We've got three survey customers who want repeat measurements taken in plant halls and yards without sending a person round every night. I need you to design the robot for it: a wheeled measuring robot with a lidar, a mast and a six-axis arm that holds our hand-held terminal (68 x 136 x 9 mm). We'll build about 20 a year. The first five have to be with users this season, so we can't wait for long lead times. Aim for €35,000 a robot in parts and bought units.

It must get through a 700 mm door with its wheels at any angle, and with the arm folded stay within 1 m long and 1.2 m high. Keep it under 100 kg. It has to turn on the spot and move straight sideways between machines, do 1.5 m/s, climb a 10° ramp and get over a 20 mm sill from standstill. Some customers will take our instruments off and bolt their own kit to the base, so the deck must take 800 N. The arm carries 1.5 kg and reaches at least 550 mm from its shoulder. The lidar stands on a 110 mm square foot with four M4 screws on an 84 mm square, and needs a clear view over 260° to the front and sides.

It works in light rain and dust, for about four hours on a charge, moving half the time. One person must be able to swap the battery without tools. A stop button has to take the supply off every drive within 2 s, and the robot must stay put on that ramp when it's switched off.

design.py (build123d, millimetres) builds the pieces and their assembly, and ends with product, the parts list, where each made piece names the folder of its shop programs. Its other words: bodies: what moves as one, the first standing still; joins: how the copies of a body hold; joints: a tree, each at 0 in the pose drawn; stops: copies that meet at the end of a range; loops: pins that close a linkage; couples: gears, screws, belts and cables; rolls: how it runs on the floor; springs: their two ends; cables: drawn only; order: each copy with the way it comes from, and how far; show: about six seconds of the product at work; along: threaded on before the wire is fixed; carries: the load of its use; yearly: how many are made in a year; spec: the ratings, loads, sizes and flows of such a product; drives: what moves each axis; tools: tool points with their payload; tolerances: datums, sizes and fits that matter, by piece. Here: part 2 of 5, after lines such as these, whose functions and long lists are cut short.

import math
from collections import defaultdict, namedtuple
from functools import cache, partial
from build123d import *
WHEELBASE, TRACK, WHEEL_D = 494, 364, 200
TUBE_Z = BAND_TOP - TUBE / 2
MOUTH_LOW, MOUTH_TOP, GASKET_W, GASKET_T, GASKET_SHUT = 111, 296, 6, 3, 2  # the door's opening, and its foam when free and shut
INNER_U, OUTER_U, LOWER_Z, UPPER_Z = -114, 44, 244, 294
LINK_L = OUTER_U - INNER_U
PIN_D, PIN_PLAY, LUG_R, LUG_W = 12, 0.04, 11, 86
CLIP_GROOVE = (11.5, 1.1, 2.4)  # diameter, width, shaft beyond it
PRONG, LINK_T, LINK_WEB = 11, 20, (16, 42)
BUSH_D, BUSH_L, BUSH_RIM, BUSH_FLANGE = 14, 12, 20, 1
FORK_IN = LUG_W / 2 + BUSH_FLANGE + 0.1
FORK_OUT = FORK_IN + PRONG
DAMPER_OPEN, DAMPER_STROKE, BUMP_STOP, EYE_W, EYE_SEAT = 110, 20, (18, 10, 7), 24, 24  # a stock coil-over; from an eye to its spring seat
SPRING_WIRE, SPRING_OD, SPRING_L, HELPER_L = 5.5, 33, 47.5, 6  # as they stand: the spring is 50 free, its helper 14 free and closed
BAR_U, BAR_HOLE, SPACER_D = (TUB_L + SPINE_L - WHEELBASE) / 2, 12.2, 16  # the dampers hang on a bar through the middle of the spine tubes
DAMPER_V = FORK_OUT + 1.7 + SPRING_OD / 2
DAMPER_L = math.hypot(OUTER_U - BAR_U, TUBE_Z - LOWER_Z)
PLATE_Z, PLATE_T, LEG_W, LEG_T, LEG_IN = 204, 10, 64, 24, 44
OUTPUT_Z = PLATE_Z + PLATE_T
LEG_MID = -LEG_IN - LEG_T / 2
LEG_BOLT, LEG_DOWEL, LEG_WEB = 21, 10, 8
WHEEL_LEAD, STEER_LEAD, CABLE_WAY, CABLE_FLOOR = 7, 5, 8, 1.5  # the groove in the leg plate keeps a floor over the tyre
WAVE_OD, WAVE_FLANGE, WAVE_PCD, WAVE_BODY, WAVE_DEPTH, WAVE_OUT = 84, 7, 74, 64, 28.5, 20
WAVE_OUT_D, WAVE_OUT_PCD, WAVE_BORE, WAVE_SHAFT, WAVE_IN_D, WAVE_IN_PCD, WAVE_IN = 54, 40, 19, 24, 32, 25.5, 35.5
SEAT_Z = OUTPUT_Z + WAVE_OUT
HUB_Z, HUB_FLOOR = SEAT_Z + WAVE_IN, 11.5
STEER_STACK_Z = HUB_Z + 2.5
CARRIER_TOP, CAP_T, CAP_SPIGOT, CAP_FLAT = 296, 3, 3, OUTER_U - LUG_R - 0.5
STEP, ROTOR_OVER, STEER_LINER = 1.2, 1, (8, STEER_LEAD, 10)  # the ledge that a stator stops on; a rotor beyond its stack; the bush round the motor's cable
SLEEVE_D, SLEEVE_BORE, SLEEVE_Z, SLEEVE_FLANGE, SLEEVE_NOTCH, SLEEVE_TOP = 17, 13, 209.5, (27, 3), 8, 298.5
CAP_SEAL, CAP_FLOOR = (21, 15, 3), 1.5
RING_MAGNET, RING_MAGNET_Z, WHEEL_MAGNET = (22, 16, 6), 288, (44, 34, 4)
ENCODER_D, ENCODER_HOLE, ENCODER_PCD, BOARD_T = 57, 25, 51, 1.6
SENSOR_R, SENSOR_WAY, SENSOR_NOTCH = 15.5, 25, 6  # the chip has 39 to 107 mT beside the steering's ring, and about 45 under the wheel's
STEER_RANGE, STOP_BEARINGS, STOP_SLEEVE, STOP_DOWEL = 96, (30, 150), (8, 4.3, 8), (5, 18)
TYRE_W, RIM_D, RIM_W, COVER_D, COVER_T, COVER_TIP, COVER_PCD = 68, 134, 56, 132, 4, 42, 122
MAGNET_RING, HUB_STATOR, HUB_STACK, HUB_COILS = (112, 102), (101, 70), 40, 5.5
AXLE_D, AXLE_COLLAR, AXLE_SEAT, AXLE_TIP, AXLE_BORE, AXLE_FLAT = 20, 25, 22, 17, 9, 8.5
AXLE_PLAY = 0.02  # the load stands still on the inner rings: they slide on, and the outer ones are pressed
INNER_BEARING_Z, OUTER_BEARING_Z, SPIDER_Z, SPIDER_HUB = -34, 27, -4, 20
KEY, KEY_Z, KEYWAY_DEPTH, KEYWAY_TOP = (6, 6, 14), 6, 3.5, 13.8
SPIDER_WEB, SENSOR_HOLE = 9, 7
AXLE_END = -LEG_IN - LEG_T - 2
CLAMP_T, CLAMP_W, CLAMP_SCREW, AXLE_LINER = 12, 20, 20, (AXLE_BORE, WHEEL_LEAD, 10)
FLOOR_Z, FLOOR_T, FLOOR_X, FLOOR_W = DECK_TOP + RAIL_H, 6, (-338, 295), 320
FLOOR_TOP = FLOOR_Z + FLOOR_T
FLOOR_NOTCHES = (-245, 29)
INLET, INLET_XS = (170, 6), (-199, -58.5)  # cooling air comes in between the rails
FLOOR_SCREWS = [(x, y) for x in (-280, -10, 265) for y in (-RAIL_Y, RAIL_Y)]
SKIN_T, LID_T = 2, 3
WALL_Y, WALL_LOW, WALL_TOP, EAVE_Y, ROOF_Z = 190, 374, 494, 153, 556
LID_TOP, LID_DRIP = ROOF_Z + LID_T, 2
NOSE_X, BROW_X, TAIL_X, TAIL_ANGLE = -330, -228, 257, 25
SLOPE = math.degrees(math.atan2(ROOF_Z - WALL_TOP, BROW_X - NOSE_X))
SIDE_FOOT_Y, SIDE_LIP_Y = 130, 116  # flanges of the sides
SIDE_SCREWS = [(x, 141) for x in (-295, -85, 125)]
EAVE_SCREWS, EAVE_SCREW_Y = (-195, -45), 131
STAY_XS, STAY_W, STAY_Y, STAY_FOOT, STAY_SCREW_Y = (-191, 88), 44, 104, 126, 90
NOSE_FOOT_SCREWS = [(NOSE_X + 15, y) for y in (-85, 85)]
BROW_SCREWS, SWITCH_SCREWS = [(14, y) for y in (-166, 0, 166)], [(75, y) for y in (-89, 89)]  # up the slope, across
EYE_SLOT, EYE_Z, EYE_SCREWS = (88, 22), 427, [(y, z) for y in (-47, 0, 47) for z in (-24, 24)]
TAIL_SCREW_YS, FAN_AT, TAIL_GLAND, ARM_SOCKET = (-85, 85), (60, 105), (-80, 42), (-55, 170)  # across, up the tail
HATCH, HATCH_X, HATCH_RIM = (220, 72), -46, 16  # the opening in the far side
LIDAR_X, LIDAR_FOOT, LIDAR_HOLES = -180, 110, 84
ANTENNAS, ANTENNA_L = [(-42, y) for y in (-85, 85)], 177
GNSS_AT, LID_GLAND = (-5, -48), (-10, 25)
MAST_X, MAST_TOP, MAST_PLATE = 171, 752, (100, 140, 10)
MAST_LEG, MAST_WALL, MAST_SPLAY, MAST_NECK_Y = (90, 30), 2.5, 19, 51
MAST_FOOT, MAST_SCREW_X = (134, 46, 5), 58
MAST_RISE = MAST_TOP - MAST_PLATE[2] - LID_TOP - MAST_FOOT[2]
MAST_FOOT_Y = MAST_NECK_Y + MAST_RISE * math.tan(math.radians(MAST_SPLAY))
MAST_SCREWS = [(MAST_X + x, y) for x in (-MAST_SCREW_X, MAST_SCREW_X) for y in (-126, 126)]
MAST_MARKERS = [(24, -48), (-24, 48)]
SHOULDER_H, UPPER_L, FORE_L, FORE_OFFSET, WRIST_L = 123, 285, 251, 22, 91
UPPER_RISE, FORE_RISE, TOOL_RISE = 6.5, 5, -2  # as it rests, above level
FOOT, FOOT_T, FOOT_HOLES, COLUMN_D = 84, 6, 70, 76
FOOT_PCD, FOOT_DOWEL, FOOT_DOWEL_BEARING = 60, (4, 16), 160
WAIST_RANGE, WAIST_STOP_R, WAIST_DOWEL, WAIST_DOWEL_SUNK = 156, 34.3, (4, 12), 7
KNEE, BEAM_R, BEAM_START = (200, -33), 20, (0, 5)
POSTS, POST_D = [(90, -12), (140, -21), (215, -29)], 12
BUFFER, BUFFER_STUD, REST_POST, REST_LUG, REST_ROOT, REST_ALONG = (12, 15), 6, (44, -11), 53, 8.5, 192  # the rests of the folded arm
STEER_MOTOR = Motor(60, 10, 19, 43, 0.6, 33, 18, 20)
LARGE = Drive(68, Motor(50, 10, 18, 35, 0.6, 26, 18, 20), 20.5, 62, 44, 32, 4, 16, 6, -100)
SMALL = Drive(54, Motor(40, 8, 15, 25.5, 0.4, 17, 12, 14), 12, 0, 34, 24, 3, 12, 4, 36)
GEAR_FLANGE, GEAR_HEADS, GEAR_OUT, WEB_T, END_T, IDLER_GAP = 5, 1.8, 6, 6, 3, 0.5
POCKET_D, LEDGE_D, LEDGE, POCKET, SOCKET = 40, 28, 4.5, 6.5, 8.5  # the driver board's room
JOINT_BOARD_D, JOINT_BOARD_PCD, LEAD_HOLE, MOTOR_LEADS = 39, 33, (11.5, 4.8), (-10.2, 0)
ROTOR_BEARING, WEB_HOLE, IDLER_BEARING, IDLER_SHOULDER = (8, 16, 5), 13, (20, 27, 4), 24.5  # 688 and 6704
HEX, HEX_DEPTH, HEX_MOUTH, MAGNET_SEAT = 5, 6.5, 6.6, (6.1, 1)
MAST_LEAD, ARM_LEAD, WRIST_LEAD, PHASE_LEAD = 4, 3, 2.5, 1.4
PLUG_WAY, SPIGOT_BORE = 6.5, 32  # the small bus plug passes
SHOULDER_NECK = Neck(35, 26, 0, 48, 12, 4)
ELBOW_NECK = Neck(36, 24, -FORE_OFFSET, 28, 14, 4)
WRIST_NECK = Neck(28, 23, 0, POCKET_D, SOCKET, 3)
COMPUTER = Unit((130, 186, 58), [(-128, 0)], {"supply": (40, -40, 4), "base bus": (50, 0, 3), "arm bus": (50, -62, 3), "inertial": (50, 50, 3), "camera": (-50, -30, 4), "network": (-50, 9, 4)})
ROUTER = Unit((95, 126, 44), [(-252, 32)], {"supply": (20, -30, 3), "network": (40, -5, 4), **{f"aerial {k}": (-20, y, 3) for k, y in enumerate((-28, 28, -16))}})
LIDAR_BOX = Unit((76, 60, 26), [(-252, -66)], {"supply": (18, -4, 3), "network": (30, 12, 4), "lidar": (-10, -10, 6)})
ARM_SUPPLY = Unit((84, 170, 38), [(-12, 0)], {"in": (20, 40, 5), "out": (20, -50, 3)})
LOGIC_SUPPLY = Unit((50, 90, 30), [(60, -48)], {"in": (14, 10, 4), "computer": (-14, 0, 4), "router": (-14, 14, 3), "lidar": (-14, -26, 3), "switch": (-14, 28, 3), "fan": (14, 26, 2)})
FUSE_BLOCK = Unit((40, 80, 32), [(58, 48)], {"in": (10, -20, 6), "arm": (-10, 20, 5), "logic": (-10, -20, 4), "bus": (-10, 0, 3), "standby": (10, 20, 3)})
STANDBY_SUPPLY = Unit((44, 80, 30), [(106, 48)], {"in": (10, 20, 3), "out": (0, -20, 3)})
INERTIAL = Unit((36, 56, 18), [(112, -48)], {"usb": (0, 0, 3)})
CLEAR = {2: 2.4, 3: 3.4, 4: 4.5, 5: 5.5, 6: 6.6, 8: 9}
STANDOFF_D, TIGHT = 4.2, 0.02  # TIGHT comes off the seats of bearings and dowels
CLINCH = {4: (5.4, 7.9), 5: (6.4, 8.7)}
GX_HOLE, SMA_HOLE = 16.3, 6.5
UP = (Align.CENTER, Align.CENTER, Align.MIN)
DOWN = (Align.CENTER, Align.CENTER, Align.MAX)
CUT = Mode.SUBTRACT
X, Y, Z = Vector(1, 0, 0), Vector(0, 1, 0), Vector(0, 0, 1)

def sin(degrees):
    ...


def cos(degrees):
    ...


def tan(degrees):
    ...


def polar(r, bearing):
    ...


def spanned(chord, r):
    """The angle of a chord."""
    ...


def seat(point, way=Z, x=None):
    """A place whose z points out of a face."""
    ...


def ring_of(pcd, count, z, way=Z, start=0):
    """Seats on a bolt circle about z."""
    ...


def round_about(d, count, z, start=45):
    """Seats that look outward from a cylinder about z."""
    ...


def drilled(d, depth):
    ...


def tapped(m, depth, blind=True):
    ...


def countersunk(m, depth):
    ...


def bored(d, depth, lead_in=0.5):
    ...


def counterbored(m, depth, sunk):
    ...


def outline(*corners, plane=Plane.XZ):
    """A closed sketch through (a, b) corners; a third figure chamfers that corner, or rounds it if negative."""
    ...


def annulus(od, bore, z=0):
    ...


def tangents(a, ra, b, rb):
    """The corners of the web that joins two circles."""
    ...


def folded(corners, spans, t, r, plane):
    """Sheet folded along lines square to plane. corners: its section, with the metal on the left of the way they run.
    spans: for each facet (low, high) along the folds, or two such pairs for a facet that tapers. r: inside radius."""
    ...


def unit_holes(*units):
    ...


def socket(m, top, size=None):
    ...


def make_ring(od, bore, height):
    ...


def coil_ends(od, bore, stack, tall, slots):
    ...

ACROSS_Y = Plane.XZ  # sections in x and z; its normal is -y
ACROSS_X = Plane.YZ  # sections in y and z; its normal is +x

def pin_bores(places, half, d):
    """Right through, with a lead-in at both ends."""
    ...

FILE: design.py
@cache
def make_swing_arm():
    """An H, from its pivot on the bracket."""
    ends = (-LINK_T / 2, LINK_L + LINK_T / 2)
    half = [(ends[0], FORK_OUT, -2), (ends[0], FORK_IN, -1), (LINK_WEB[0], FORK_IN, -5.5)]
    other = [(LINK_WEB[1], FORK_IN, -14), (ends[1], FORK_IN, -1), (ends[1], FORK_OUT, -2)]
    flipped = lambda corners: [(u, -v, r) for u, v, r in corners[::-1]]
    with BuildPart() as arm:
        extrude(outline(*half, *flipped(half), *flipped(other), *other, plane=Plane.XY), LINK_T / 2, both=True)
        pin_bores([(0, 0), (LINK_L, 0)], FORK_OUT, BUSH_D)
    return arm.part


def pin(grip):
    """The grip runs from z = 0 down, between the grooves of two DIN 471 circlips."""
    r, (root, width, beyond) = (PIN_D - PIN_PLAY) / 2, CLIP_GROOVE
    end = [(0, beyond + width), (r, beyond + width, 0.8), (r, width), (root / 2, width), (root / 2, 0), (r, 0)]
    with BuildPart() as bolt:
        revolve(outline(*end, *[(c[0], -grip - c[1], *c[2:]) for c in end[::-1]]), Axis.Z)
    return bolt.part


PIVOT_GRIP, DAMPER_GRIP, BAR_GRIP = 2 * FORK_OUT + 0.4, FORK_OUT + DAMPER_V + EYE_W / 2 + 0.4, TRACK - 2 * DAMPER_V + EYE_W + 0.4


@cache
def make_pivot_pin():
    return pin(PIVOT_GRIP)


@cache
def make_damper_pin():
    return pin(DAMPER_GRIP)


@cache
def make_damper_bar():
    return pin(BAR_GRIP)


def arm_angle(length):
    """How far the arms are raised when the damper has this length."""
    eye = Vector(BAR_U - INNER_U, TUBE_Z - LOWER_Z)
    return math.degrees(math.atan2(eye.Y, eye.X) - math.acos((eye.length ** 2 + LINK_L ** 2 - length ** 2) / (2 * eye.length * LINK_L)))


# A corner bears 145 N as drawn and 345 N, 6 mm higher, with 800 N on the rails; it meets the bump stop at 445 N.
DAMPER_BODY, DAMPER_SHUT = DAMPER_OPEN - DAMPER_STROKE - EYE_SEAT, DAMPER_OPEN - DAMPER_STROKE + BUMP_STOP[2]
DROOP, BUMP, STROKE = -arm_angle(DAMPER_OPEN), arm_angle(DAMPER_SHUT), (DAMPER_SHUT - DAMPER_L, DAMPER_OPEN - DAMPER_L)
ROD_SEAT, PISTON, GLAND_L = DAMPER_L - EYE_SEAT, 10, 6
SPRING_SEAT = ROD_SEAT - SPRING_L


def damper_eye(z):
    with Locations(seat((0, 0, z), Y)):
        Cylinder(PIN_D / 2 + 5, 16)
        Cylinder(PIN_D / 2 + 2.5, EYE_W)
        Cylinder(PIN_D / 2, EYE_W, mode=CUT)


@cache
def make_damper_body():
    """Along z from its eye, with the collar that sets the ride height."""
    collar, gland = SPRING_SEAT - HELPER_L, DAMPER_BODY - GLAND_L
    floor = gland - DAMPER_STROKE - PISTON
    with BuildPart() as body:
        revolve(outline((0, 7), (7, 7), (10, 13), (10, collar - 6), (17, collar - 6), (17, collar), (10, collar), (10, DAMPER_BODY), (5.05, DAMPER_BODY), (5.05, gland), (8.05, gland), (8.05, floor), (0, floor)), Axis.Z)
        damper_eye(0)
    return body.part


@cache
def make_damper_rod():
    piston = DAMPER_BODY - GLAND_L - STROKE[1]
    with BuildPart() as rod:
        revolve(outline((0, piston - PISTON), (8, piston - PISTON), (8, piston), (5, piston), (5, ROD_SEAT), (17, ROD_SEAT), (17, ROD_SEAT + 4), (7, ROD_SEAT + 10), (7, DAMPER_L - 7), (0, DAMPER_L - 7)), Axis.Z)
        damper_eye(DAMPER_L)
    return rod.part


@cache
def make_coil_spring(length):
    return make_ring(SPRING_OD, SPRING_OD - 2 * SPRING_WIRE, length)


# ================================================================ steering drive
CAP_SCREWS = ring_of(WAVE_PCD, 3, CARRIER_TOP + CAP_T, start=60)
MOTOR_LEAD = Rot(0, 0, -20) * seat((-LUG_W / 2, 0, 289), -X)
# Two dowels in the leg plate end the steering on sleeves under two of the reducer's screws, before the wheel's cable is wound up.
STOP_SWEEP = STEER_RANGE + spanned((STOP_SLEEVE[0] + STOP_DOWEL[0]) / 2, WAVE_PCD / 2)
STOP_DOWELS = [polar(WAVE_PCD / 2, bearing - way * STOP_SWEEP) for bearing, way in zip(STOP_BEARINGS, (1, -1))]
OUTPUT_DOWELS = [polar(WAVE_OUT_PCD / 2, bearing) for bearing in (30, 210)]


@cache
def make_steering_carrier():
    half, tip, top = LUG_W / 2, OUTER_U + LUG_R, UPPER_Z + LUG_R
    with BuildPart() as carrier:
        with BuildSketch(Plane.XY.offset(SEAT_Z)):
            Circle(half)
            add(outline((0, -half), (tip, -half, -2), (tip, half, -2), (0, half), plane=Plane.XY))
        extrude(amount=top - SEAT_Z)
        with Locations((OUTER_U - LUG_R, 0, CARRIER_TOP)):
            Box(2 * LUG_W, 2 * LUG_W, LUG_R, align=(Align.MAX, Align.CENTER, Align.MIN), mode=CUT)
        with Locations((0, 0, CARRIER_TOP)):
            bored(STEER_MOTOR.od + 0.05, CARRIER_TOP - STEER_STACK_Z)
            drilled(STEER_MOTOR.od - 2 * STEP, CARRIER_TOP - SEAT_Z)
        with Locations(seat((0, 0, SEAT_Z), -Z)):
            bored(WAVE_BODY, WAVE_DEPTH + 1)
        with Locations(ring_of(WAVE_PCD, 6, SEAT_Z, -Z, 30)):
            tapped(4, 11)
        with Locations(ring_of(WAVE_PCD, 3, CARRIER_TOP, start=60)):
            tapped(3, 7)
        pin_bores([(OUTER_U, LOWER_Z), (OUTER_U, UPPER_Z)], half, PIN_D)
        with Locations(MOTOR_LEAD):
            drilled(STEER_LINER[0], half - 20)
    return carrier.part


@cache
def make_wave_housing():
    """The output looks to +z, from the flange's seat."""
    with BuildPart() as case:
        body, out = WAVE_BODY / 2 - 0.01, WAVE_OUT_D / 2 + 0.45
        revolve(outline((WAVE_SHAFT / 2 + 0.05, -WAVE_DEPTH), (body, -WAVE_DEPTH, 0.8), (body, 0), (WAVE_OD / 2, 0), (WAVE_OD / 2, WAVE_FLANGE), (body, WAVE_FLANGE),
                        (body, WAVE_OUT - 1, 0.8), (out, WAVE_OUT - 1), (out, 2), (WAVE_SHAFT / 2 + 0.05, 2)), Axis.Z)
        with Locations(ring_of(WAVE_PCD, 6, WAVE_FLANGE, start=30)):
            drilled(CLEAR[4], WAVE_FLANGE)
    return case.part


@cache
def make_wave_output():
    with BuildPart() as disc:
        revolve(outline((WAVE_SHAFT / 2 + 0.45, 2.3), (WAVE_OUT_D / 2, 2.3), (WAVE_OUT_D / 2, WAVE_OUT, 0.5), (WAVE_SHAFT / 2 + 0.45, WAVE_OUT)), Axis.Z)
        with Locations(ring_of(WAVE_OUT_PCD, 6, WAVE_OUT)):
            drilled(4, 9)
        with Locations([(p.X, -p.Y, WAVE_OUT) for p in OUTPUT_DOWELS]):
            bored(5, 7, 0.3)
    return disc.part


@cache
def make_wave_input():
    with BuildPart() as shaft:
        revolve(outline((WAVE_BORE / 2, -WAVE_IN), (WAVE_IN_D / 2, -WAVE_IN, 0.3), (WAVE_IN_D / 2, -WAVE_DEPTH - 0.4), (WAVE_SHAFT / 2, -WAVE_DEPTH - 0.4),
                        (WAVE_SHAFT / 2, WAVE_OUT - 4, 0.5), (WAVE_BORE / 2, WAVE_OUT - 4)), Axis.Z)
        with Locations(ring_of(WAVE_IN_PCD, 3, -WAVE_IN, -Z)):
            drilled(3, 6)
    return shaft.part


@cache
def make_rotor_hub():
    r, shoulder = STEER_MOTOR.bore / 2 - 0.02, STEER_STACK_Z - HUB_Z - ROTOR_OVER
    with BuildPart() as hub:
        revolve(outline((WAVE_BORE / 2, 0), (WAVE_IN_D / 2 + 0.02, 0), (WAVE_IN_D / 2 + 0.02, -3, 0.3), (18.5, -3, 0.3), (18.5, shoulder), (r, shoulder), (r, HUB_FLOOR, 0.4), (WAVE_BORE / 2, HUB_FLOOR)), Axis.Z)
        with Locations(ring_of(WAVE_IN_PCD, 3, HUB_FLOOR)):
            drilled(CLEAR[3], HUB_FLOOR)
    return hub.part


@cache
def make_steering_cap():
    r, seal, hole = STEER_MOTOR.od / 2 - 0.03, CAP_SEAL[0] / 2, CAP_SEAL[1] / 2 + 0.5
    with BuildPart() as cap:
        revolve(outline((23, -CAP_SPIGOT), (r, -CAP_SPIGOT, 0.5), (r, 0), (LUG_W / 2 - 1, 0), (LUG_W / 2 - 1, CAP_T, 0.5), (seal, CAP_T, 0.3), (seal, 0), (hole, 0), (hole, -CAP_FLOOR), (23, -CAP_FLOOR)), Axis.Z)
        with Locations((CAP_FLAT, 0, 0)):
            Box(LUG_W, LUG_W, 4 * CAP_T, align=(Align.MIN, Align.CENTER, Align.CENTER), mode=CUT)  # the flat clocks it against the lug
        with Locations(ring_of(WAVE_PCD, 3, CAP_T, start=60)):
            countersunk(3, CAP_T)
        with Locations(ring_of(ENCODER_PCD, 2, -CAP_SPIGOT, -Z, 90)):
            tapped(2, CAP_SPIGOT + CAP_T, blind=False)
    return cap.part


@cache
def make_encoder_board():
    with BuildPart() as board:
        extrude(annulus(ENCODER_D, ENCODER_HOLE), BOARD_T)
        with Locations(ring_of(ENCODER_PCD, 2, BOARD_T, start=90)):
            drilled(2.2, BOARD_T)
        with BuildSketch():
            with Locations((ENCODER_D / 2, 0)):
                SlotCenterToCenter(ENCODER_D - 2 * SENSOR_WAY, SENSOR_NOTCH)  # the notch for the wheel's sensor lead
        extrude(amount=BOARD_T, mode=CUT)
    return board.part


@cache
def make_cable_sleeve():
    """Lines the spinning bore, turns the absolute encoder's magnet with the leg, and runs in the cap's seal. What gets in at the top drains along the cable."""
    (flange, t), ledge, top = SLEEVE_FLANGE, RING_MAGNET_Z - SLEEVE_Z, SLEEVE_TOP - SLEEVE_Z
    neck, magnet = ledge + RING_MAGNET[2], RING_MAGNET[1] / 2 - 0.1
    with BuildPart() as sleeve:
        revolve(outline((SLEEVE_BORE / 2, 0, 0.5), (flange / 2 - 0.15, 0), (flange / 2 - 0.15, t), (SLEEVE_D / 2, t), (SLEEVE_D / 2, ledge), (magnet, ledge), (magnet, neck), (CAP_SEAL[1] / 2, neck),
                        (CAP_SEAL[1] / 2, top, 0.3), (SLEEVE_BORE / 2, top, 0.3)), Axis.Z)
        Box(CABLE_WAY, flange, SLEEVE_NOTCH, align=(Align.CENTER, Align.MAX, Align.MIN), mode=CUT)
    return sleeve.part


@cache
def make_leg_plate():
    """Its top face, on the reducer's output, is z = 0."""
    with BuildPart() as plate:
        with BuildSketch():
            Circle(LEG_W / 2)
            add(outline((-LEG_W / 2, 0), (-LEG_W / 2, -LEG_IN - LEG_T, -5), (LEG_W / 2, -LEG_IN - LEG_T, -5), (LEG_W / 2, 0), plane=Plane.XY))
        extrude(amount=-PLATE_T)
        drilled(SLEEVE_FLANGE[0], OUTPUT_Z - SLEEVE_Z)
        with BuildSketch():
            SlotCenterPoint((0, -(LEG_IN + LEG_T) / 2), (0, 0), CABLE_WAY)
        extrude(amount=CABLE_FLOOR - PLATE_T, mode=CUT)
        with Locations(OUTPUT_DOWELS + STOP_DOWELS):
            drilled(5 - TIGHT, PLATE_T)
        with Locations(ring_of(WAVE_OUT_PCD, 6, -PLATE_T, -Z)):
            counterbored(4, PLATE_T, 4.5)
        with Locations([(s * LEG_BOLT, LEG_MID, 0) for s in (-1, 1)]):
            drilled(CLEAR[8], PLATE_T)
        with Locations([(s * LEG_DOWEL, LEG_MID, 0) for s in (-1, 1)]):
            drilled(5, PLATE_T)
    return plate.part


@cache
def make_leg():
    """About the axle, which lies along z; y is up."""
    half, top, low, r = LEG_W / 2, PLATE_Z - WHEEL_D / 2, 0.5 - AXLE_FLAT, AXLE_D / 2 + 0.02
    with BuildPart() as leg:
        with BuildSketch(Plane.XY.offset(LEG_MID)):
            add(outline((-half, low, -3), (half, low, -3), (half, top), (-half, top), plane=Plane.XY))
            Circle(r, mode=CUT)
            Rectangle(2 * r, AXLE_D, align=(Align.CENTER, Align.MAX), mode=CUT)
        extrude(amount=LEG_T / 2, both=True)
        with BuildSketch(Plane.XY.offset(LEG_MID - LEG_T / 2)):
            with Locations((0, 48)):
                RectangleRounded(LEG_W - 16, 56, 8)
        extrude(amount=LEG_T - LEG_WEB, mode=CUT)
        with Locations([seat((s * LEG_BOLT, top, LEG_MID), Y) for s in (-1, 1)]):
            tapped(8, 18)
        with Locations([seat((s * LEG_DOWEL, top, LEG_MID), Y) for s in (-1, 1)]):
            drilled(5 - TIGHT, 10)
        with Locations([seat((s * CLAMP_SCREW, low, LEG_MID), -Y) for s in (-1, 1)]):
            tapped(6, 15)
    return leg.part


@cache
def make_axle_clamp():
    with BuildPart() as clamp:
        Box(LEG_W - 6, CLAMP_W, CLAMP_T, align=UP)
        with Locations([(s * CLAMP_SCREW, 0, CLAMP_T) for s in (-1, 1)]):
            drilled(CLEAR[6], CLAMP_T)
    return clamp.part


# ================================================================ wheel
INNER_BEARING, OUTER_BEARING, SEAL = (20, 42, 12), (17, 35, 10), (20, 35, 7)  # 6004 and 6003
COLLAR_Z = INNER_BEARING_Z + INNER_BEARING[2]
LEAD_SLOT = (AXLE_BORE - 1, 14, (COLLAR_Z + SPIDER_Z) / 2)  # width, length, middle
SPIDER_FACE = SPIDER_Z + SPIDER_HUB


@cache
def make_axle():
    """. y is up: the flat lies below, the keyway and the leads' slot above."""
    tip, press, shoulder = OUTER_BEARING_Z + OUTER_BEARING[2], (AXLE_SEAT + 0.05) / 2, OUTER_BEARING_Z - 0.2  # end float: the covers don't preload the bearings
    inner, outer = (AXLE_D - AXLE_PLAY) / 2, (AXLE_TIP - AXLE_PLAY) / 2
    with BuildPart() as axle:
        revolve(outline((AXLE_BORE / 2, AXLE_END, 0.5), (inner, AXLE_END, 0.8), (inner, COLLAR_Z), (AXLE_COLLAR / 2, COLLAR_Z, 0.3), (AXLE_COLLAR / 2, SPIDER_Z, 0.3), (press, SPIDER_Z),
                        (press, SPIDER_FACE), (AXLE_SEAT / 2 - 0.5, SPIDER_FACE + 1.5), (AXLE_SEAT / 2 - 0.5, shoulder), (outer, shoulder), (outer, tip, 0.8), (0, tip), (0, SPIDER_Z - 2), (AXLE_BORE / 2, SPIDER_Z - 2)), Axis.Z)
        with Locations((0, -AXLE_FLAT, LEG_MID)):
            Box(AXLE_D, AXLE_D, CLAMP_W + 0.2, align=(Align.CENTER, Align.MAX, Align.CENTER), mode=CUT)
        with BuildSketch(Plane.ZX.offset(AXLE_SEAT / 2 - KEYWAY_DEPTH)):
            with Locations((KEY_Z, 0)):
                SlotOverall(KEY[2], KEY[0] - TIGHT)  # DIN 6885, P9
        extrude(amount=KEY[1], mode=CUT)
        with BuildSketch(Plane.ZX):
            with Locations((LEAD_SLOT[2], 0)):
                SlotOverall(LEAD_SLOT[1], LEAD_SLOT[0])
        extrude(amount=AXLE_COLLAR, mode=CUT)
    return axle.part


@cache
def make_key():
    with BuildPart() as key:
        with BuildSketch():
            SlotOverall(KEY[2], KEY[0])
        extrude(amount=KEY[1])
    return key.part


@cache
def make_stator_carrier():
    r, half, bore, web = HUB_STATOR[1] / 2 - 0.02, HUB_STACK / 2, AXLE_SEAT / 2, SPIDER_WEB
    with BuildPart() as spider:
        revolve(outline((bore, SPIDER_Z, 0.8), (18, SPIDER_Z, 0.5), (18, web), (r - 4, web), (r - 4, -half - 2), (r + 1.2, -half - 2, 0.3), (r + 1.2, -half), (r, -half), (r, half, 0.8),
                        (r - 4, half), (r - 4, SPIDER_FACE + 1), (23, SPIDER_FACE + 1), (23, SPIDER_FACE), (bore, SPIDER_FACE, 0.3)), Axis.Z)
        Box(KEY[0], KEYWAY_TOP, 2 * HUB_STACK, align=(Align.CENTER, Align.MIN, Align.CENTER), mode=CUT)
        with Locations(ring_of(ENCODER_PCD, 2, SPIDER_FACE + 1, start=90)):
            tapped(2, 8, blind=False)
        with Locations(ring_of(2 * SENSOR_WAY, 2, SPIDER_FACE + 1)):
            drilled(SENSOR_HOLE, 8)  # for the sensor leads
    return spider.part


@cache
def make_hub_stator():
    with BuildPart() as stack:
        extrude(annulus(*HUB_STATOR), HUB_STACK)
        with PolarLocations(HUB_STATOR[0] / 2, 27):
            Box(3, 2, HUB_STACK, align=UP, mode=CUT)
    return stack.part


@cache
def make_hub_windings():
    return coil_ends(HUB_STATOR[0] - 4, HUB_STATOR[1] + 5, HUB_STACK, HUB_COILS, 27)


@cache
def make_magnet_ring():
    with BuildPart() as ring:
        extrude(annulus(*MAGNET_RING), HUB_STACK)
        with PolarLocations(MAGNET_RING[1] / 2, 30):
            Box(5, 0.6, HUB_STACK, align=UP, mode=CUT)
    return ring.part


@cache
def make_rim():
    r, half, bore = RIM_D / 2, RIM_W / 2, MAGNET_RING[0] / 2 + 0.03
    with BuildPart() as rim:
        revolve(outline((bore - 1.5, -half, 0.3), (r, -half, 0.5), (r, half, 1), (bore, half, 0.5), (bore, -HUB_STACK / 2), (bore - 1.5, -HUB_STACK / 2)), Axis.Z)
        with Locations(ring_of(COVER_PCD, 6, half, start=15) + ring_of(COVER_PCD, 6, -half, -Z, 15)):
            tapped(4, 10)
    return rim.part


@cache
def make_outer_cover():
    half, spigot, bore, floor = RIM_W / 2, MAGNET_RING[0] / 2, (OUTER_BEARING[1] - TIGHT) / 2, OUTER_BEARING_Z + OUTER_BEARING[2]
    face = half + COVER_T
    with BuildPart() as cover:
        revolve(outline((0, COVER_TIP), (20, COVER_TIP), (54, face + 1), (55, face), (COVER_D / 2, face, 1), (COVER_D / 2, half), (spigot, half), (spigot, half - 2, 0.5), (spigot - 4, half - 2),
                        (spigot - 4, half + 1.5), (22, half + 1.5), (22, OUTER_BEARING_Z), (bore, OUTER_BEARING_Z, 0.5), (bore, floor), (bore - 3, floor), (bore - 3, floor + 1.5), (0, floor + 1.5)), Axis.Z)
        with Locations(ring_of(COVER_PCD, 6, face, start=15)):
            drilled(CLEAR[4], COVER_T)
    return cover.part


@cache
def make_inner_cover():
    half, spigot, bore = -RIM_W / 2, MAGNET_RING[0] / 2 - 1.5, (INNER_BEARING[1] - TIGHT) / 2
    face = half - COVER_T
    with BuildPart() as cover:
        revolve(outline((SEAL[1] / 2, -COVER_TIP, 0.5), (26, -COVER_TIP, 1), (26, face - 5), (54, face), (COVER_D / 2, face, 1), (COVER_D / 2, half), (spigot, half), (spigot, half + 2, 0.5), (spigot - 4, half + 2),
                        (spigot - 4, half - 0.5), (26, half - 0.5), (26, COLLAR_Z, 0.5), (bore, COLLAR_Z, 0.5), (bore, INNER_BEARING_Z), (SEAL[1] / 2, INNER_BEARING_Z)), Axis.Z)
        with Locations(ring_of(COVER_PCD, 6, face, -Z, 15)):
            drilled(CLEAR[4], COVER_T)
    return cover.part


@cache
def make_shaft_seal():
    r, od, w = SEAL[0] / 2, SEAL[1] / 2, SEAL[2]
    with BuildPart() as seal:
        revolve(outline((r + 1.5, 0), (od, 0, 0.5), (od, w, 0.5), (od - 2, w), (od - 2, 2), (r + 2.2, 2), (r + 2.6, w - 0.5), (r + 1.5, w - 0.4), (r, 5), (r + 1.4, 2)), Axis.Z)
    return seal.part


@cache
def make_tyre():
    r, half, bore = WHEEL_D / 2, TYRE_W / 2, RIM_D / 2 + 0.02
    side = [(bore, RIM_W / 2 + 2), (bore + 10, half, -12), (r - 3, half - 1, -10), (r, 16)]
    groove = [(r, 10), (r - 2.5, 9.5), (r - 2.5, 7.5), (r, 7)]
    with BuildPart() as tyre:
        revolve(outline(*side, *groove, *[(c[0], -c[1], *c[2:]) for c in (side + groove)[::-1]]), Axis.Z)
        with PolarLocations(r, 30, 6):
            with Locations([Location((0, 0, s * 23), (s * 30, 0, 0)) for s in (-1, 1)]):
                Box(8, 2.5, 22, mode=CUT)  # slanted grooves in both shoulders
    return tyre.part


# ================================================================ housing
SLOPE_AT = seat((NOSE_X, 0, WALL_TOP), (-sin(SLOPE), 0, cos(SLOPE)), (cos(SLOPE), 0, sin(SLOPE)))  # the lid's underside on the nose: x runs up it
TAIL_FOOT_X = TAIL_X - (ROOF_Z - FLOOR_TOP) * tan(TAIL_ANGLE)
TAIL_AT = seat((TAIL_FOOT_X - 1, 0, FLOOR_TOP), (cos(TAIL_ANGLE), 0, -sin(TAIL_ANGLE)), Y)  # the tail's outer face: y runs up it
NOSE_AT = seat((NOSE_X, 0, EYE_Z), -X, -Y)
TAIL_FOOT_SCREWS = [(TAIL_FOOT_X - 15, y) for y in TAIL_SCREW_YS]
TAIL_TOP_SCREWS = [(TAIL_X - 22, y) for y in TAIL_SCREW_YS]
STAY_FOOT_Y = STAY_FOOT - 8
STAY_FEET = [(x, s * STAY_FOOT_Y) for x in STAY_XS for s in (-1, 1)]
STAY_SCREWS = [(x, s * STAY_SCREW_Y) for x in STAY_XS for s in (-1, 1)]
LID_EDGE_SCREWS = [(x, s * EAVE_SCREW_Y) for x in EAVE_SCREWS for s in (-1, 1)]
SIDE_FEET = [(x, s * y) for s in (-1, 1) for x, y in SIDE_SCREWS]
LIDAR_SCREWS = [(LIDAR_X + sx * LIDAR_HOLES / 2, sy * LIDAR_HOLES / 2) for sx in (-1, 1) for sy in (-1, 1)]
FAN_SCREWS = [(FAN_AT[0] + sx * 25, FAN_AT[1] + sy * 25) for sx in (-1, 1) for sy in (-1, 1)]
HOUSED = (COMPUTER, ROUTER, LIDAR_BOX, ARM_SUPPLY, LOGIC_SUPPLY, FUSE_BLOCK, STANDBY_SUPPLY, INERTIAL)
HATCH_AT = seat((HATCH_X, WALL_Y, (WALL_LOW + WALL_TOP) / 2), Y, X)
HATCH_SCREWS = [(x * (HATCH[0] - HATCH_RIM) / 2, y * (HATCH[1] + HATCH_RIM) / 2) for x in (-1, 0, 1) for y in (-1, 1)]


def tail_x(z):
    return TAIL_X - (ROOF_Z - z) * tan(TAIL_ANGLE)


@cache
def make_floor_plate():
    with BuildPart() as plate:
        with BuildSketch():
            with Locations((sum(FLOOR_X) / 2, 0)):
                RectangleRounded(FLOOR_X[1] - FLOOR_X[0], FLOOR_W, 4)
            with Locations([(x, s * FLOOR_W / 2) for x in FLOOR_NOTCHES for s in (-1, 1)]):
                RectangleRounded(28, 20, 3, mode=CUT)
            with Locations([(x, 0) for x in INLET_XS]):
                SlotOverall(*INLET, rotation=90, mode=CUT)
        extrude(amount=FLOOR_T)
        with Locations([(x, y, FLOOR_T) for x, y in FLOOR_SCREWS]):
            drilled(CLEAR[5] + 0.5, FLOOR_T)
        with Locations([(x, y, FLOOR_T) for x, y in SIDE_FEET + STAY_FEET + NOSE_FOOT_SCREWS + TAIL_FOOT_SCREWS + unit_holes(*HOUSED)]):
            tapped(4, FLOOR_T, blind=False)
    return plate.part


def side_skin():
    """It meets nose, tail and lid within half a millimetre, on a bead of sealant that no join names."""
    front, brow = NOSE_X + SKIN_T + 0.3, BROW_X + 1
    corners = [(SIDE_FOOT_Y, FLOOR_TOP), (FLOOR_W / 2, FLOOR_TOP), (WALL_Y, WALL_LOW), (WALL_Y, WALL_TOP), (EAVE_Y, ROOF_Z), (SIDE_LIP_Y, ROOF_Z)]
    low, waist, eave = (front, tail_x(FLOOR_TOP)), (front, tail_x(WALL_LOW)), (front, tail_x(WALL_TOP))
    spans = [low, (low, waist), (waist, eave), ((NOSE_X + 0.6, eave[1]), (brow, TAIL_X)), (brow, TAIL_X)]
    with BuildPart() as side:
        add(folded(corners, spans, SKIN_T, SKIN_T, ACROSS_X))
        with Locations([(x, y, FLOOR_TOP + SKIN_T) for x, y in SIDE_SCREWS]):
            drilled(CLEAR[4], SKIN_T)
        with Locations([(x, y, ROOF_Z) for x, y in SIDE_SCREWS if x > BROW_X]):
            drilled(10, SKIN_T)  # lets the driver down to the foot
        with Locations([(x, EAVE_SCREW_Y, ROOF_Z) for x in EAVE_SCREWS]):
            drilled(CLINCH[4][0], SKIN_T)
        with Locations([(x, y, ROOF_Z) for x, y in MAST_SCREWS if y > 0]):
            drilled(CLINCH[5][0], SKIN_T)
    return side.part


@cache
def make_left_side():
    with BuildPart() as side:
        add(mirror(side_skin(), Plane.XZ, mode=Mode.PRIVATE))
    return side.part


@cache
def make_right_side():
    """Its hatch reaches the fuses, the converters and the computer's sockets with lid, mast and arm in place."""
    with BuildPart() as side:
        add(side_skin())
        with BuildSketch(Plane(HATCH_AT)):
            RectangleRounded(*HATCH, 8)
            with Locations(HATCH_SCREWS):
                Circle(CLINCH[4][0] / 2)
        extrude(amount=-SKIN_T, mode=CUT)
    return side.part


def hatch_plate(t):
    with BuildPart() as plate:
        with BuildSketch():
            RectangleRounded(HATCH[0] + 2 * HATCH_RIM, HATCH[1] + 2 * HATCH_RIM, 10)
            with Locations(HATCH_SCREWS):
                Circle(CLEAR[4] / 2, mode=CUT)
        extrude(amount=t)
    return plate.part


@cache
def make_hatch():
    return hatch_plate(SKIN_T)


@cache
def make_hatch_gasket():
    with BuildPart() as gasket:
        add(hatch_plate(GASKET_T))
        with BuildSketch():
            RectangleRounded(*HATCH, 8)
        extrude(amount=GASKET_T, mode=CUT)
    return gasket.part


@cache
def make_nose():
    foot, wall, reach = (-FLOOR_W / 2, FLOOR_W / 2), (-WALL_Y, WALL_Y), 26
    corners = [(NOSE_X + reach * cos(SLOPE), WALL_TOP + reach * sin(SLOPE)), (NOSE_X, WALL_TOP), (NOSE_X, WALL_LOW), (NOSE_X, FLOOR_TOP), (NOSE_X + reach, FLOOR_TOP)]
    with BuildPart() as nose:
        add(folded(corners, [((-175, 175), (-183, 183)), wall, (wall, foot), (-110, 110)], SKIN_T, SKIN_T, ACROSS_Y))
        with BuildSketch(Plane(NOSE_AT)):
            SlotOverall(*EYE_SLOT)
            with Locations(EYE_SCREWS):
                Circle(CLEAR[3] / 2)
        extrude(amount=-SKIN_T, mode=CUT)
        with Locations([(x, y, FLOOR_TOP + SKIN_T) for x, y in NOSE_FOOT_SCREWS]):
            drilled(CLEAR[4], SKIN_T)
        with Locations([SLOPE_AT * Pos(*p) for p in BROW_SCREWS]):
            drilled(CLINCH[4][0], SKIN_T)
    return nose.part


@cache
def make_tail():
    foot, wall, eave, flange = [(-y, y) for y in (FLOOR_W / 2 - SKIN_T - 1.1, WALL_Y - SKIN_T - 0.3, EAVE_Y - SKIN_T - 1.1, 108.5)]
    corners = [(TAIL_FOOT_X - 26, FLOOR_TOP), *[(tail_x(z) - 1, z) for z in (FLOOR_TOP, WALL_LOW + 1.2, WALL_TOP - 2, ROOF_Z)], (TAIL_X - 32, ROOF_Z)]
    with BuildPart() as tail:
        add(folded(corners, [flange, (foot, wall), wall, (wall, eave), flange], SKIN_T, SKIN_T, ACROSS_Y))
        with BuildSketch(Plane(TAIL_AT)):
            with Locations(FAN_AT):
                for row, length in ((-20, 32), (-12, 46), (-4, 52), (4, 52), (12, 46), (20, 32)):
                    with Locations((0, row)):
                        SlotOverall(length, 4)
            with Locations(FAN_SCREWS):
                Circle(CLEAR[4] / 2)
            with Locations(TAIL_GLAND):
                Circle(6.15)
            with Locations(ARM_SOCKET):
                Circle(GX_HOLE / 2)
        extrude(amount=-SKIN_T, mode=CUT)
        with Locations([(x, y, FLOOR_TOP + SKIN_T) for x, y in TAIL_FOOT_SCREWS]):
            drilled(CLEAR[4], SKIN_T)
        with Locations([(x, y, ROOF_Z) for x, y in TAIL_TOP_SCREWS]):
            drilled(CLINCH[4][0], SKIN_T)
    return tail.part


@cache
def make_lid():
    wall, eave = [(-y - LID_DRIP, y + LID_DRIP) for y in (WALL_Y, EAVE_Y)]  # it sheds rain past the seams
    with BuildPart() as lid:
        add(folded([(NOSE_X, WALL_TOP), (BROW_X, ROOF_Z), (TAIL_X, ROOF_Z)], [(wall, eave), eave], LID_T, LID_T, ACROSS_Y))
        with Locations([SLOPE_AT * Pos(*p, LID_T) for p in BROW_SCREWS + SWITCH_SCREWS] + [Pos(x, y, LID_TOP) for x, y in STAY_SCREWS + LID_EDGE_SCREWS + TAIL_TOP_SCREWS]):
            drilled(CLEAR[4], LID_T)
        for places, d in ((MAST_SCREWS, CLEAR[5]), (ANTENNAS + [GNSS_AT], SMA_HOLE), ([LID_GLAND], 12.3), (LIDAR_SCREWS, CLINCH[4][0])):
            with Locations([(x, y, LID_TOP) for x, y in places]):
                drilled(d, LID_T)
    return lid.part

@cache
def make_lid_post():
    """Four stand between floor and lid."""
    corners = [(STAY_SCREW_Y - 12, ROOF_Z - LID_T), (STAY_Y - LID_T, ROOF_Z - LID_T), (STAY_Y - LID_T, FLOOR_TOP), (STAY_FOOT, FLOOR_TOP)]
    with BuildPart() as post:
        add(folded(corners, [(-STAY_W / 2, STAY_W / 2)] * 3, LID_T, LID_T, ACROSS_X))
        with Locations((0, STAY_FOOT_Y, FLOOR_TOP + LID_T)):
            drilled(CLEAR[4], LID_T)
        with Locations((0, STAY_SCREW_Y, ROOF_Z)):
            drilled(CLINCH[4][0], LID_T)
    return post.part


@cache
def make_depth_camera():
    """Looks along z, from the nose's inner face."""
    with BuildPart() as camera:
        with BuildSketch():
            SlotOverall(90, 25)
        extrude(amount=-25)
        with Locations([(x, 0, 0) for x in (-29, -10, 21, 33)]):
            drilled(9, 0.8)
    return camera.part


@cache
def make_camera_cradle():
    with BuildPart() as cradle:
        with BuildSketch():
            SlotOverall(97, 32)
            with Locations([(y, 0) for y in sorted({y for y, _ in EYE_SCREWS})]):
                SlotOverall(58, 10, rotation=90)
        extrude(amount=-28)
        with BuildSketch():
            SlotOverall(90.5, 25.5)
        extrude(amount=-25, mode=CUT)
        with Locations((30, 0, -25)):
            drilled(12, 3)  # for the plug
        with Locations([(y, z, 0) for y, z in EYE_SCREWS]):
            drilled(2.3, 10)
    return cradle.part


@cache
def make_network_switch():
    """Hangs under the nose's slope."""
    with BuildPart() as case:
        Box(56, 196, 26, align=DOWN)
        with Locations((28, 0, -14)):
            with GridLocations(0, 18, 1, 8):
                Box(6, 13, 10, mode=CUT)
        with Locations([(0, y, 0) for _, y in SWITCH_SCREWS]):
            drilled(4, 9)
    return case.part


@cache
def make_fan():
    with BuildPart() as fan:
        with BuildSketch():
            RectangleRounded(60, 60, 4)
            Circle(28.5, mode=CUT)
            with GridLocations(50, 50, 2, 2):
                Circle(2, mode=CUT)
        extrude(amount=25)
        Cylinder(15.5, 24, align=UP)
        with PolarLocations(22, 3):
            Box(15, 2.5, 3, align=UP)
        with PolarLocations(21, 7):
            with Locations(Location((0, 0, 14), (40, 0, 0))):
                Box(12.5, 15, 1)
    return fan.part


@cache
def make_lidar_foot():
    with BuildPart() as foot:
        with BuildSketch():
            RectangleRounded(LIDAR_FOOT, LIDAR_FOOT, 10)
        extrude(amount=6)
        Cylinder(40, 40, align=UP)
        fin = extrude(outline((38, 5), (53, 5), (53, 14), (43, 26), (43, 38), (38, 38)), 1.3, both=True, mode=Mode.PRIVATE)
        with PolarLocations(0, 36):
            add(fin)
        revolve(outline((0, 36), (43.5, 36), (43.5, 42, 1), (0, 42)), Axis.Z)
        with Locations([(x - LIDAR_X, y, 6) for x, y in LIDAR_SCREWS]):
            drilled(CLEAR[4], 6)
    return foot.part


@cache
def make_lidar_window():
    with BuildPart() as window:
        revolve(outline((0, 42), (40, 42), (39, 68), (0, 68)), Axis.Z)
    return window.part


@cache
def make_lidar_cap():
    with BuildPart() as cap:
        revolve(outline((0, 68), (43.5, 68, 1), (43.5, 76), (31, 76), (31, 91, 1), (0, 91)), Axis.Z)
        with Locations((0, 0, 76)):
            with PolarLocations(36.5, 24):
                Box(14, 3.5, 17, align=UP)
    return cap.part


@cache
def make_lidar_plug():
    with BuildPart() as plug:
        with Locations(seat((53, 0, 17), X)):
            Cylinder(8, 24, align=UP)
        with Locations((68, 0, 17)):
            Cylinder(6.5, 24, align=UP)
    return plug.part


def aerial(*profile):
    with BuildPart() as rod:
        revolve(outline((0, -10), (3.15, -10), (3.15, 0), *profile), Axis.Z)
    return rod.part


@cache
def make_antenna():
    return aerial((6.5, 0), (6.5, 22), (5, 26), (5, 70), (6.5, 80), (6, ANTENNA_L, -5), (0, ANTENNA_L))


@cache
def make_radio_antenna():
    return aerial((5, 0), (4.5, 26, -3), (0, 26))


@cache
def make_gnss_antenna():
    return aerial((22, 0), (22, 12), (20.5, 14), (19, 58, -7), (0, 58))


@cache
def make_marker():
    with BuildPart() as marker:
        revolve(outline((0, -6), (1.5, -6), (1.5, 0), (3, 0), (3, 2), (2, 2), (2, 14), (0, 14)), Axis.Z)
        with Locations((0, 0, 18)):
            Sphere(6.5)
    return marker.part


# ================================================================ mast
FOOT_SCREWS = [(sx * FOOT_HOLES / 2, sy * FOOT_HOLES / 2) for sx in (-1, 1) for sy in (-1, 1)]
FOOT_DOWELS = [polar(FOOT_PCD / 2, FOOT_DOWEL_BEARING + turn) for turn in (0, 180)]  # through the arm's foot, into mast and column
MAST_LEG_L = MAST_RISE / cos(MAST_SPLAY)


@cache
def make_mast_leg():
    """Along z, with both ends mitred by the splay."""
    with BuildPart() as leg:
        with BuildSketch():
            RectangleRounded(*MAST_LEG, MAST_WALL + 0.5)
            RectangleRounded(MAST_LEG[0] - 2 * MAST_WALL, MAST_LEG[1] - 2 * MAST_WALL, 0.5, mode=CUT)
        extrude(amount=MAST_LEG_L, both=True)
        for s in (-1, 1):
            split(bisect_by=Plane((0, 0, s * MAST_LEG_L / 2), z_dir=(0, -s * sin(MAST_SPLAY), -s * cos(MAST_SPLAY))))
    return leg.part


@cache
def make_mast_foot():
    with BuildPart() as foot:
        with BuildSketch():
            RectangleRounded(*MAST_FOOT[:2], 5)
            with Locations([(x - MAST_X, y - MAST_FOOT_Y) for x, y in MAST_SCREWS if y > 0]):
                Circle(CLEAR[5] / 2, mode=CUT)
            Circle(3, mode=CUT)  # vents and drains the leg
        extrude(amount=MAST_FOOT[2])
    return foot.part


@cache
def make_mast_top():
    with BuildPart() as top:
        with BuildSketch():
            RectangleRounded(*MAST_PLATE[:2], 6)
        extrude(amount=-MAST_PLATE[2])
        with Locations(FOOT_SCREWS):
            tapped(5, MAST_PLATE[2], blind=False)
        with Locations(MAST_MARKERS):
            tapped(3, MAST_PLATE[2], blind=False)
        with Locations(FOOT_DOWELS):
            bored(FOOT_DOWEL[0], MAST_PLATE[2], 0.3)
    return top.part


# ================================================================ arm joints: z = 0 is the housing's face under the reducer's flange
def stack_z(drive):
    """The stator's rear face."""
    return -drive.body - 1 - (drive.motor.length + drive.motor.stack) / 2


def web_z(drive):
    return -drive.body - 2 - drive.motor.length


def board_z(drive):
    return web_z(drive) - WEB_T - LEDGE


def housing_l(drive):
    return POCKET - board_z(drive)


def half_span(drive):
    """From the middle of the arm to a cheek."""
    return (GEAR_OUT + housing_l(drive) + END_T + IDLER_GAP) / 2


def gear_screws(drive, z):
    return ring_of(drive.sunk - 6 if drive.sunk else drive.od - 7, drive.screws, z, start=180 / drive.screws)


def output_screws(drive, z, way=Z):
    return ring_of(drive.out_pcd, drive.screws, z, way, 180 / drive.screws)


def end_screws(drive, z):
    return ring_of(drive.od - 8, 4, z, -Z, 45)


def bore_joint(drive, length):
    """Seats for reducer, stator, rotor bearing and driver board."""
    web, bore = web_z(drive), drive.motor.od / 2 + 0.025
    bearing, floor = (ROTOR_BEARING[1] - TIGHT / 2) / 2, web - ROTOR_BEARING[2]
    case, shoulder = (drive.sunk / 2 + 0.025, -drive.body) if drive.sunk else (0, 0)
    reducer = [(case + 0.5, 0), (case, -0.5), (case, shoulder)] if drive.sunk else []
    revolve(outline((0, 0), *reducer, (bore + 0.5, shoulder), (bore, shoulder - 0.5), (bore, stack_z(drive)), (bore - STEP, stack_z(drive)), (bore - STEP, web), (bearing, web, 0.3), (bearing, floor), (WEB_HOLE / 2, floor),
                    (WEB_HOLE / 2, web - WEB_T), (LEDGE_D / 2, web - WEB_T), (LEDGE_D / 2, board_z(drive)), (POCKET_D / 2, board_z(drive)), (POCKET_D / 2, 0.5 - length), (POCKET_D / 2 + 0.5, -length), (0, -length)), Axis.Z, mode=CUT)
    with Locations(gear_screws(drive, shoulder)):
        tapped(3, 9 if drive.sunk else 8)
    with Locations(ring_of(JOINT_BOARD_PCD, 2, board_z(drive), -Z, 90)):
        tapped(2, 5)
    with Locations(seat((-LEAD_HOLE[0], 0, web - WEB_T), -Z)):
        drilled(LEAD_HOLE[1], WEB_T)


@cache
def make_gear_case(drive):
    r, out = (drive.sunk or drive.motor.od) / 2, drive.out_d / 2 + 0.3
    rim = [(r, GEAR_HEADS), (r - 6.5, GEAR_HEADS), (r - 6.5, GEAR_FLANGE)] if drive.sunk else [(r, 0), (drive.od / 2, 0), (drive.od / 2, GEAR_FLANGE)]
    with BuildPart() as case:
        revolve(outline((5.05, -drive.body), (r, -drive.body, 0.5), *rim, (out, GEAR_FLANGE), (out, -5), (5.05, -5)), Axis.Z)
        with Locations(gear_screws(drive, GEAR_FLANGE)):
            counterbored(3, GEAR_FLANGE + drive.body * bool(drive.sunk), GEAR_FLANGE - GEAR_HEADS)
    return case.part


@cache
def make_gear_output(drive):
    with BuildPart() as flange:
        revolve(outline((0, -4.7), (drive.out_d / 2, -4.7), (drive.out_d / 2, GEAR_OUT, 0.3), (drive.pilot / 2 - 0.02, GEAR_OUT), (drive.pilot / 2 - 0.02, GEAR_OUT + 2, 0.4), (0, GEAR_OUT + 2)), Axis.Z)
        with Locations(output_screws(drive, GEAR_OUT)):
            drilled(drive.out_m, 8)
    return flange.part


@cache
def make_gear_input(drive):
    root, tip = -drive.body - 0.5, -drive.body - 6
    with BuildPart() as shaft:
        extrude(socket(0, root, HEX - 0.04), tip - root)
        revolve(outline((0, root), (HEX, root), (HEX, tip + 3), (HEX - 3, tip), (0, tip)), Axis.Z, mode=Mode.INTERSECT)  # the tip's lead-in
        with Locations((0, 0, -5)):
            Cylinder(5, drive.body - 4.5, align=DOWN)
    return shaft.part


@cache
def make_rotor_shaft(drive):
    r, front, web, journal = drive.motor.bore / 2 - 0.02, -drive.body - 0.5, web_z(drive), ROTOR_BEARING[0] / 2
    collar, end = stack_z(drive) - ROTOR_OVER, web - WEB_T
    with BuildPart() as shaft:
        revolve(outline((0, front - 9), (HEX / 2, front - 9), (HEX / 2, front, (HEX_MOUTH - HEX) / 2), (r, front, 0.5), (r, collar), (r + 1, collar), (r + 1, collar - 1), (journal + 1.1, collar - 1), (journal + 1.1, web),
                        (journal, web), (journal, end, 0.3), (0, end)), Axis.Z)
        with Locations(seat((0, 0, end), -Z)):
            drilled(*MAGNET_SEAT)
        extrude(socket(0, front, HEX), -HEX_DEPTH, mode=CUT)
    return shaft.part


@cache
def make_encoder_magnet():
    with BuildPart() as magnet:
        Cylinder(3, 2.5, align=UP)
    return magnet.part


@cache
def make_joint_board():
    with BuildPart() as board:
        with BuildSketch():
            Circle(JOINT_BOARD_D / 2)
            with PolarLocations(JOINT_BOARD_PCD / 2, 2, 90):
                Circle(1.1, mode=CUT)
        extrude(amount=BOARD_T)
    return board.part


@cache
def make_end_cover(drive):
    """From the housing's rear face. Its hollow stub carries the far cheek's bearing."""
    stub, back = IDLER_BEARING[0] / 2, -END_T - IDLER_GAP
    with BuildPart() as cover:
        revolve(outline((STUB_LINER[0] / 2, 0, 0.5), (18, 0), (18, 1.5), (POCKET_D / 2 - 0.02, 1.5, 0.3), (POCKET_D / 2 - 0.02, 0), (drive.od / 2, 0), (drive.od / 2, -END_T, 0.3), (stub + 1, -END_T), (stub + 1, back),
                        (stub, back), (stub, back - IDLER_BEARING[2], 0.4), (STUB_LINER[0] / 2, back - IDLER_BEARING[2], 0.5)), Axis.Z)
        with Locations(end_screws(drive, -END_T)):
            countersunk(3, END_T)
    return cover.part


# ================================================================ arm links
def neck_at(drive, neck):
    """The neck's face, with z along its spigot."""
    return seat((neck.face, neck.offset, GEAR_OUT - half_span(drive)), X, Z)


def neck_web(drive, neck):
    """The corners of the web from the housing's round to the neck's face."""
    r, corners = drive.od / 2, [(neck.face, neck.offset + s * neck.half) for s in (1, -1)]
    touch = [math.degrees(math.atan2(y, x) + s * math.acos(r / math.hypot(x, y))) for s, (x, y) in zip((1, -1), corners)]
    return [(r * cos(a), r * sin(a)) for a in touch] + corners[::-1]


def barrel(drive, neck, web=None):
    """A joint's housing that lies across its link, with a spigot for the next piece."""
    r, length = drive.od / 2, housing_l(drive)
    with BuildPart() as link:
        with BuildSketch():
            Circle(r)
            add(outline(*(web or neck_web(drive, neck)), plane=Plane.XY))
        extrude(amount=-length)
        with Locations(neck_at(drive, neck)):
            add(spigot(neck))
            with Locations(round_about(neck.spigot, 4, neck.length / 2)):
                tapped(neck.screw, 2 * neck.screw, blind=neck is not WRIST_NECK)
        bore_joint(drive, length)
        with Locations(end_screws(drive, -length)):
            tapped(3, 7)
    return link.part


def spigot(neck):
    with BuildPart() as peg:
        revolve(outline((0, 0), (neck.spigot / 2 - 0.02, 0), (neck.spigot / 2 - 0.02, neck.length, 0.5), (0, neck.length)), Axis.Z)
    return peg.part


# The folded upper arm lies with a post on a buffer, which stands on a lug of the shoulder's barrel
REST_BACK, REST_RISE, _ = Vector(REST_POST).rotate(Axis.Z, UPPER_RISE)
LUG_TOP = POST_D / 2 + BUFFER[1] - REST_RISE
SHOULDER_REST = seat((LUG_TOP, REST_BACK, GEAR_OUT - half_span(LARGE)), -X)


@cache
def make_shoulder_barrel():
    top, under, low, high = neck_web(LARGE, SHOULDER_NECK)
    root = top[1] + (high[1] - top[1]) * (LUG_TOP - top[0]) / (high[0] - top[0])
    with BuildPart() as link:
        add(barrel(LARGE, SHOULDER_NECK, [top, under, low, (SHOULDER_NECK.face, REST_LUG), (LUG_TOP, REST_LUG), (LUG_TOP, root, -REST_ROOT)]))
        with Locations(SHOULDER_REST):
            tapped(3, SHOULDER_NECK.face - LUG_TOP, blind=False)
    return link.part


ELBOW_CROSS, ELBOW_END = (neck_at(LARGE, ELBOW_NECK) * Pos(0, 0, ELBOW_NECK.length / 2)).position, Vector(8, -7, board_z(LARGE) + 1)
ELBOW_WAY = (ELBOW_CROSS + (ELBOW_CROSS - ELBOW_END) / 5, ELBOW_END)  # the forearm lead's hole passes between the spigot's screws


@cache
def make_elbow_barrel():
    start, end = ELBOW_WAY
    with BuildPart() as link:
        add(barrel(LARGE, ELBOW_NECK))
        with Locations(seat(start + (start - end).normalized() * 5, start - end)):
            drilled(PLUG_WAY, (start - end).length + 5)
    return link.part


WRIST_WAY = board_z(SMALL) + 5.5  # the flange drive's lead


@cache
def make_wrist_barrel():
    with BuildPart() as link:
        add(barrel(SMALL, WRIST_NECK))
        with Locations(neck_at(SMALL, WRIST_NECK) * Pos(0, 0, SOCKET)):
            drilled(SPIGOT_BORE, SOCKET)
        with Locations(seat((WRIST_NECK.face, 0, WRIST_WAY), X)):
            drilled(PLUG_WAY, WRIST_NECK.face - 10)
    return link.part


@cache
def make_arm_foot():
    with BuildPart() as foot:
        with BuildSketch():
            RectangleRounded(FOOT, FOOT, 7)
        extrude(amount=FOOT_T)
        with Locations([(x, y, FOOT_T) for x, y in FOOT_SCREWS]):
            drilled(CLEAR[5], FOOT_T)
        with Locations(ring_of(FOOT_PCD, 4, 0, -Z, 45)):
            countersunk(5, FOOT_T)
        with Locations([p + Z * FOOT_T for p in FOOT_DOWELS]):
            drilled(FOOT_DOWEL[0] - TIGHT, FOOT_T)
    return foot.part


POD_SCREWS = [(0, -30), (0, -46)]  # across, down from the column's top
# The leads lie in notches that the foot closes on them: in from the mast, and out on the far side, halfway round from both ends of the arm's sweep
COLUMN_LEADS = [(seat(polar(COLUMN_D / 2, bearing) + Z * (d / 2 - housing_l(LARGE)), polar(1, bearing), Z), d) for bearing, d in ((0, MAST_LEAD), (90, ARM_LEAD))]
# A dowel in the column ends the waist's turn on two in the turntable
WAIST_SWEEP = WAIST_RANGE + spanned(WAIST_DOWEL[0], WAIST_STOP_R)
WAIST_STOP, WAIST_DOGS = polar(WAIST_STOP_R, 180), [polar(WAIST_STOP_R, 180 - way * WAIST_SWEEP) for way in (1, -1)]


@cache
def make_arm_column():
    length = housing_l(LARGE)
    with BuildPart() as column:
        revolve(outline((0, -length), (COLUMN_D / 2, -length, 0.5), (COLUMN_D / 2, 0, 0.5), (0, 0)), Axis.Z)
        bore_joint(LARGE, length)
        with Locations(ring_of(FOOT_PCD, 4, -length, -Z, 45)):
            tapped(5, 12)
        with Locations([seat(p - Z * length, -Z) for p in FOOT_DOWELS]):
            bored(FOOT_DOWEL[0], 7, 0.3)
        with Locations(WAIST_STOP):
            drilled(WAIST_DOWEL[0] - TIGHT, WAIST_DOWEL_SUNK)
        with Locations([seat((COLUMN_D / 2, y, z), X) for y, z in POD_SCREWS]):
            tapped(3, 7)
        for notch, d in COLUMN_LEADS:
            with Locations(notch):
                Box(d, d, COLUMN_D / 2 - 15, align=DOWN, mode=CUT)
    return column.part


@cache
def make_arm_pod():
    """Covers the lead behind the column."""
    low, top, back = -housing_l(LARGE), 20, 54
    with BuildPart() as pod:
        extrude(outline((14, low), (back, low), (back, top, -18), (14, top)), 27, both=True)
        fillet(pod.edges().filter_by(lambda e: abs(e.center().Y) > 26 and e.center().X > 15 and e.center().Z > low + 1), 9)
        extrude(outline((14, low), (back - 2.5, low), (back - 2.5, top - 2.5, -16), (14, top - 2.5)), 20, both=True, mode=CUT)
        with Locations([seat((back - 1, y, z), X) for y, z in POD_SCREWS]):
            Cylinder(4.5, 20, align=DOWN)
        with Locations((0, 0, low)):
            Cylinder(COLUMN_D / 2, -low, align=UP, mode=CUT)
        Cylinder(COLUMN_D / 2 + 1, top, align=UP, mode=CUT)
        with Locations([seat((back, y, z), X) for y, z in POD_SCREWS]):
            counterbored(3, 20, back - COLUMN_D / 2 - 3)
        with Locations((back, 0, low)):
            Box(8, MAST_LEAD + 1, MAST_LEAD + 0.5, align=UP, mode=CUT)
    return pod.part


TURNTABLE_TOP = SHOULDER_H - SHOULDER_NECK.face - FOOT_T - housing_l(LARGE)
TURNTABLE_FLOOR = TURNTABLE_TOP - SHOULDER_NECK.length - 0.5


@cache
def make_turntable():
    r, bore, skirt = COLUMN_D / 2, SHOULDER_NECK.spigot / 2, WAIST_STOP_R + WAIST_DOWEL[0] / 2 + 0.3
    with BuildPart() as table:
        revolve(outline((LARGE.pilot / 2, GEAR_OUT, 0.3), (skirt, GEAR_OUT), (skirt, 0.5), (r, 0.5, 0.3), (r, TURNTABLE_TOP, 1), (bore, TURNTABLE_TOP, 0.5),
                        (bore, TURNTABLE_FLOOR), (LARGE.pilot / 2, TURNTABLE_FLOOR)), Axis.Z)
        with Locations(output_screws(LARGE, TURNTABLE_FLOOR)):
            countersunk(4, TURNTABLE_FLOOR - GEAR_OUT)
        with Locations(round_about(COLUMN_D, 4, TURNTABLE_TOP - SHOULDER_NECK.length / 2)):
            countersunk(4, r - bore + 1)
        with Locations([seat(p + Z * GEAR_OUT, -Z) for p in WAIST_DOGS]):
            drilled(WAIST_DOWEL[0] - TIGHT, WAIST_DOWEL_SUNK)
    return table.part


def upper_arm_shape(inset=0):
    """Shoulder at the origin, elbow on x, with a knee that makes room for the folded forearm."""
    r, beam, elbow = LARGE.od / 2 - inset, BEAM_R - inset, (UPPER_L, 0)
    with BuildSketch() as shape:
        with Locations((0, 0), elbow):
            Circle(r)
        with Locations(KNEE):
            Circle(beam)
        Polygon(*tangents(BEAM_START, beam, KNEE, beam), align=None)
        Polygon(*tangents(KNEE, beam, elbow, r), align=None)
        for corner in ((25, 20), (25, -20), (KNEE[0], KNEE[1] + beam)):
            fillet(shape.vertices().sort_by_distance((*corner, 0))[0], 30 + inset)
    return shape.sketch


def drive_seat(drive, at, t):
    """Takes a reducer's output on the cheek's face at z = 0."""
    with Locations((*at, 0)):
        with Locations((0, 0, t)):
            drilled(drive.pilot, t)
        with Locations(output_screws(drive, t)):
            countersunk(drive.out_m, t)


def idler_seat(at, t):
    with Locations((*at, 0)):
        bored(IDLER_BEARING[1] - TIGHT / 2, IDLER_BEARING[2], 0.3)
        drilled(IDLER_SHOULDER, t)
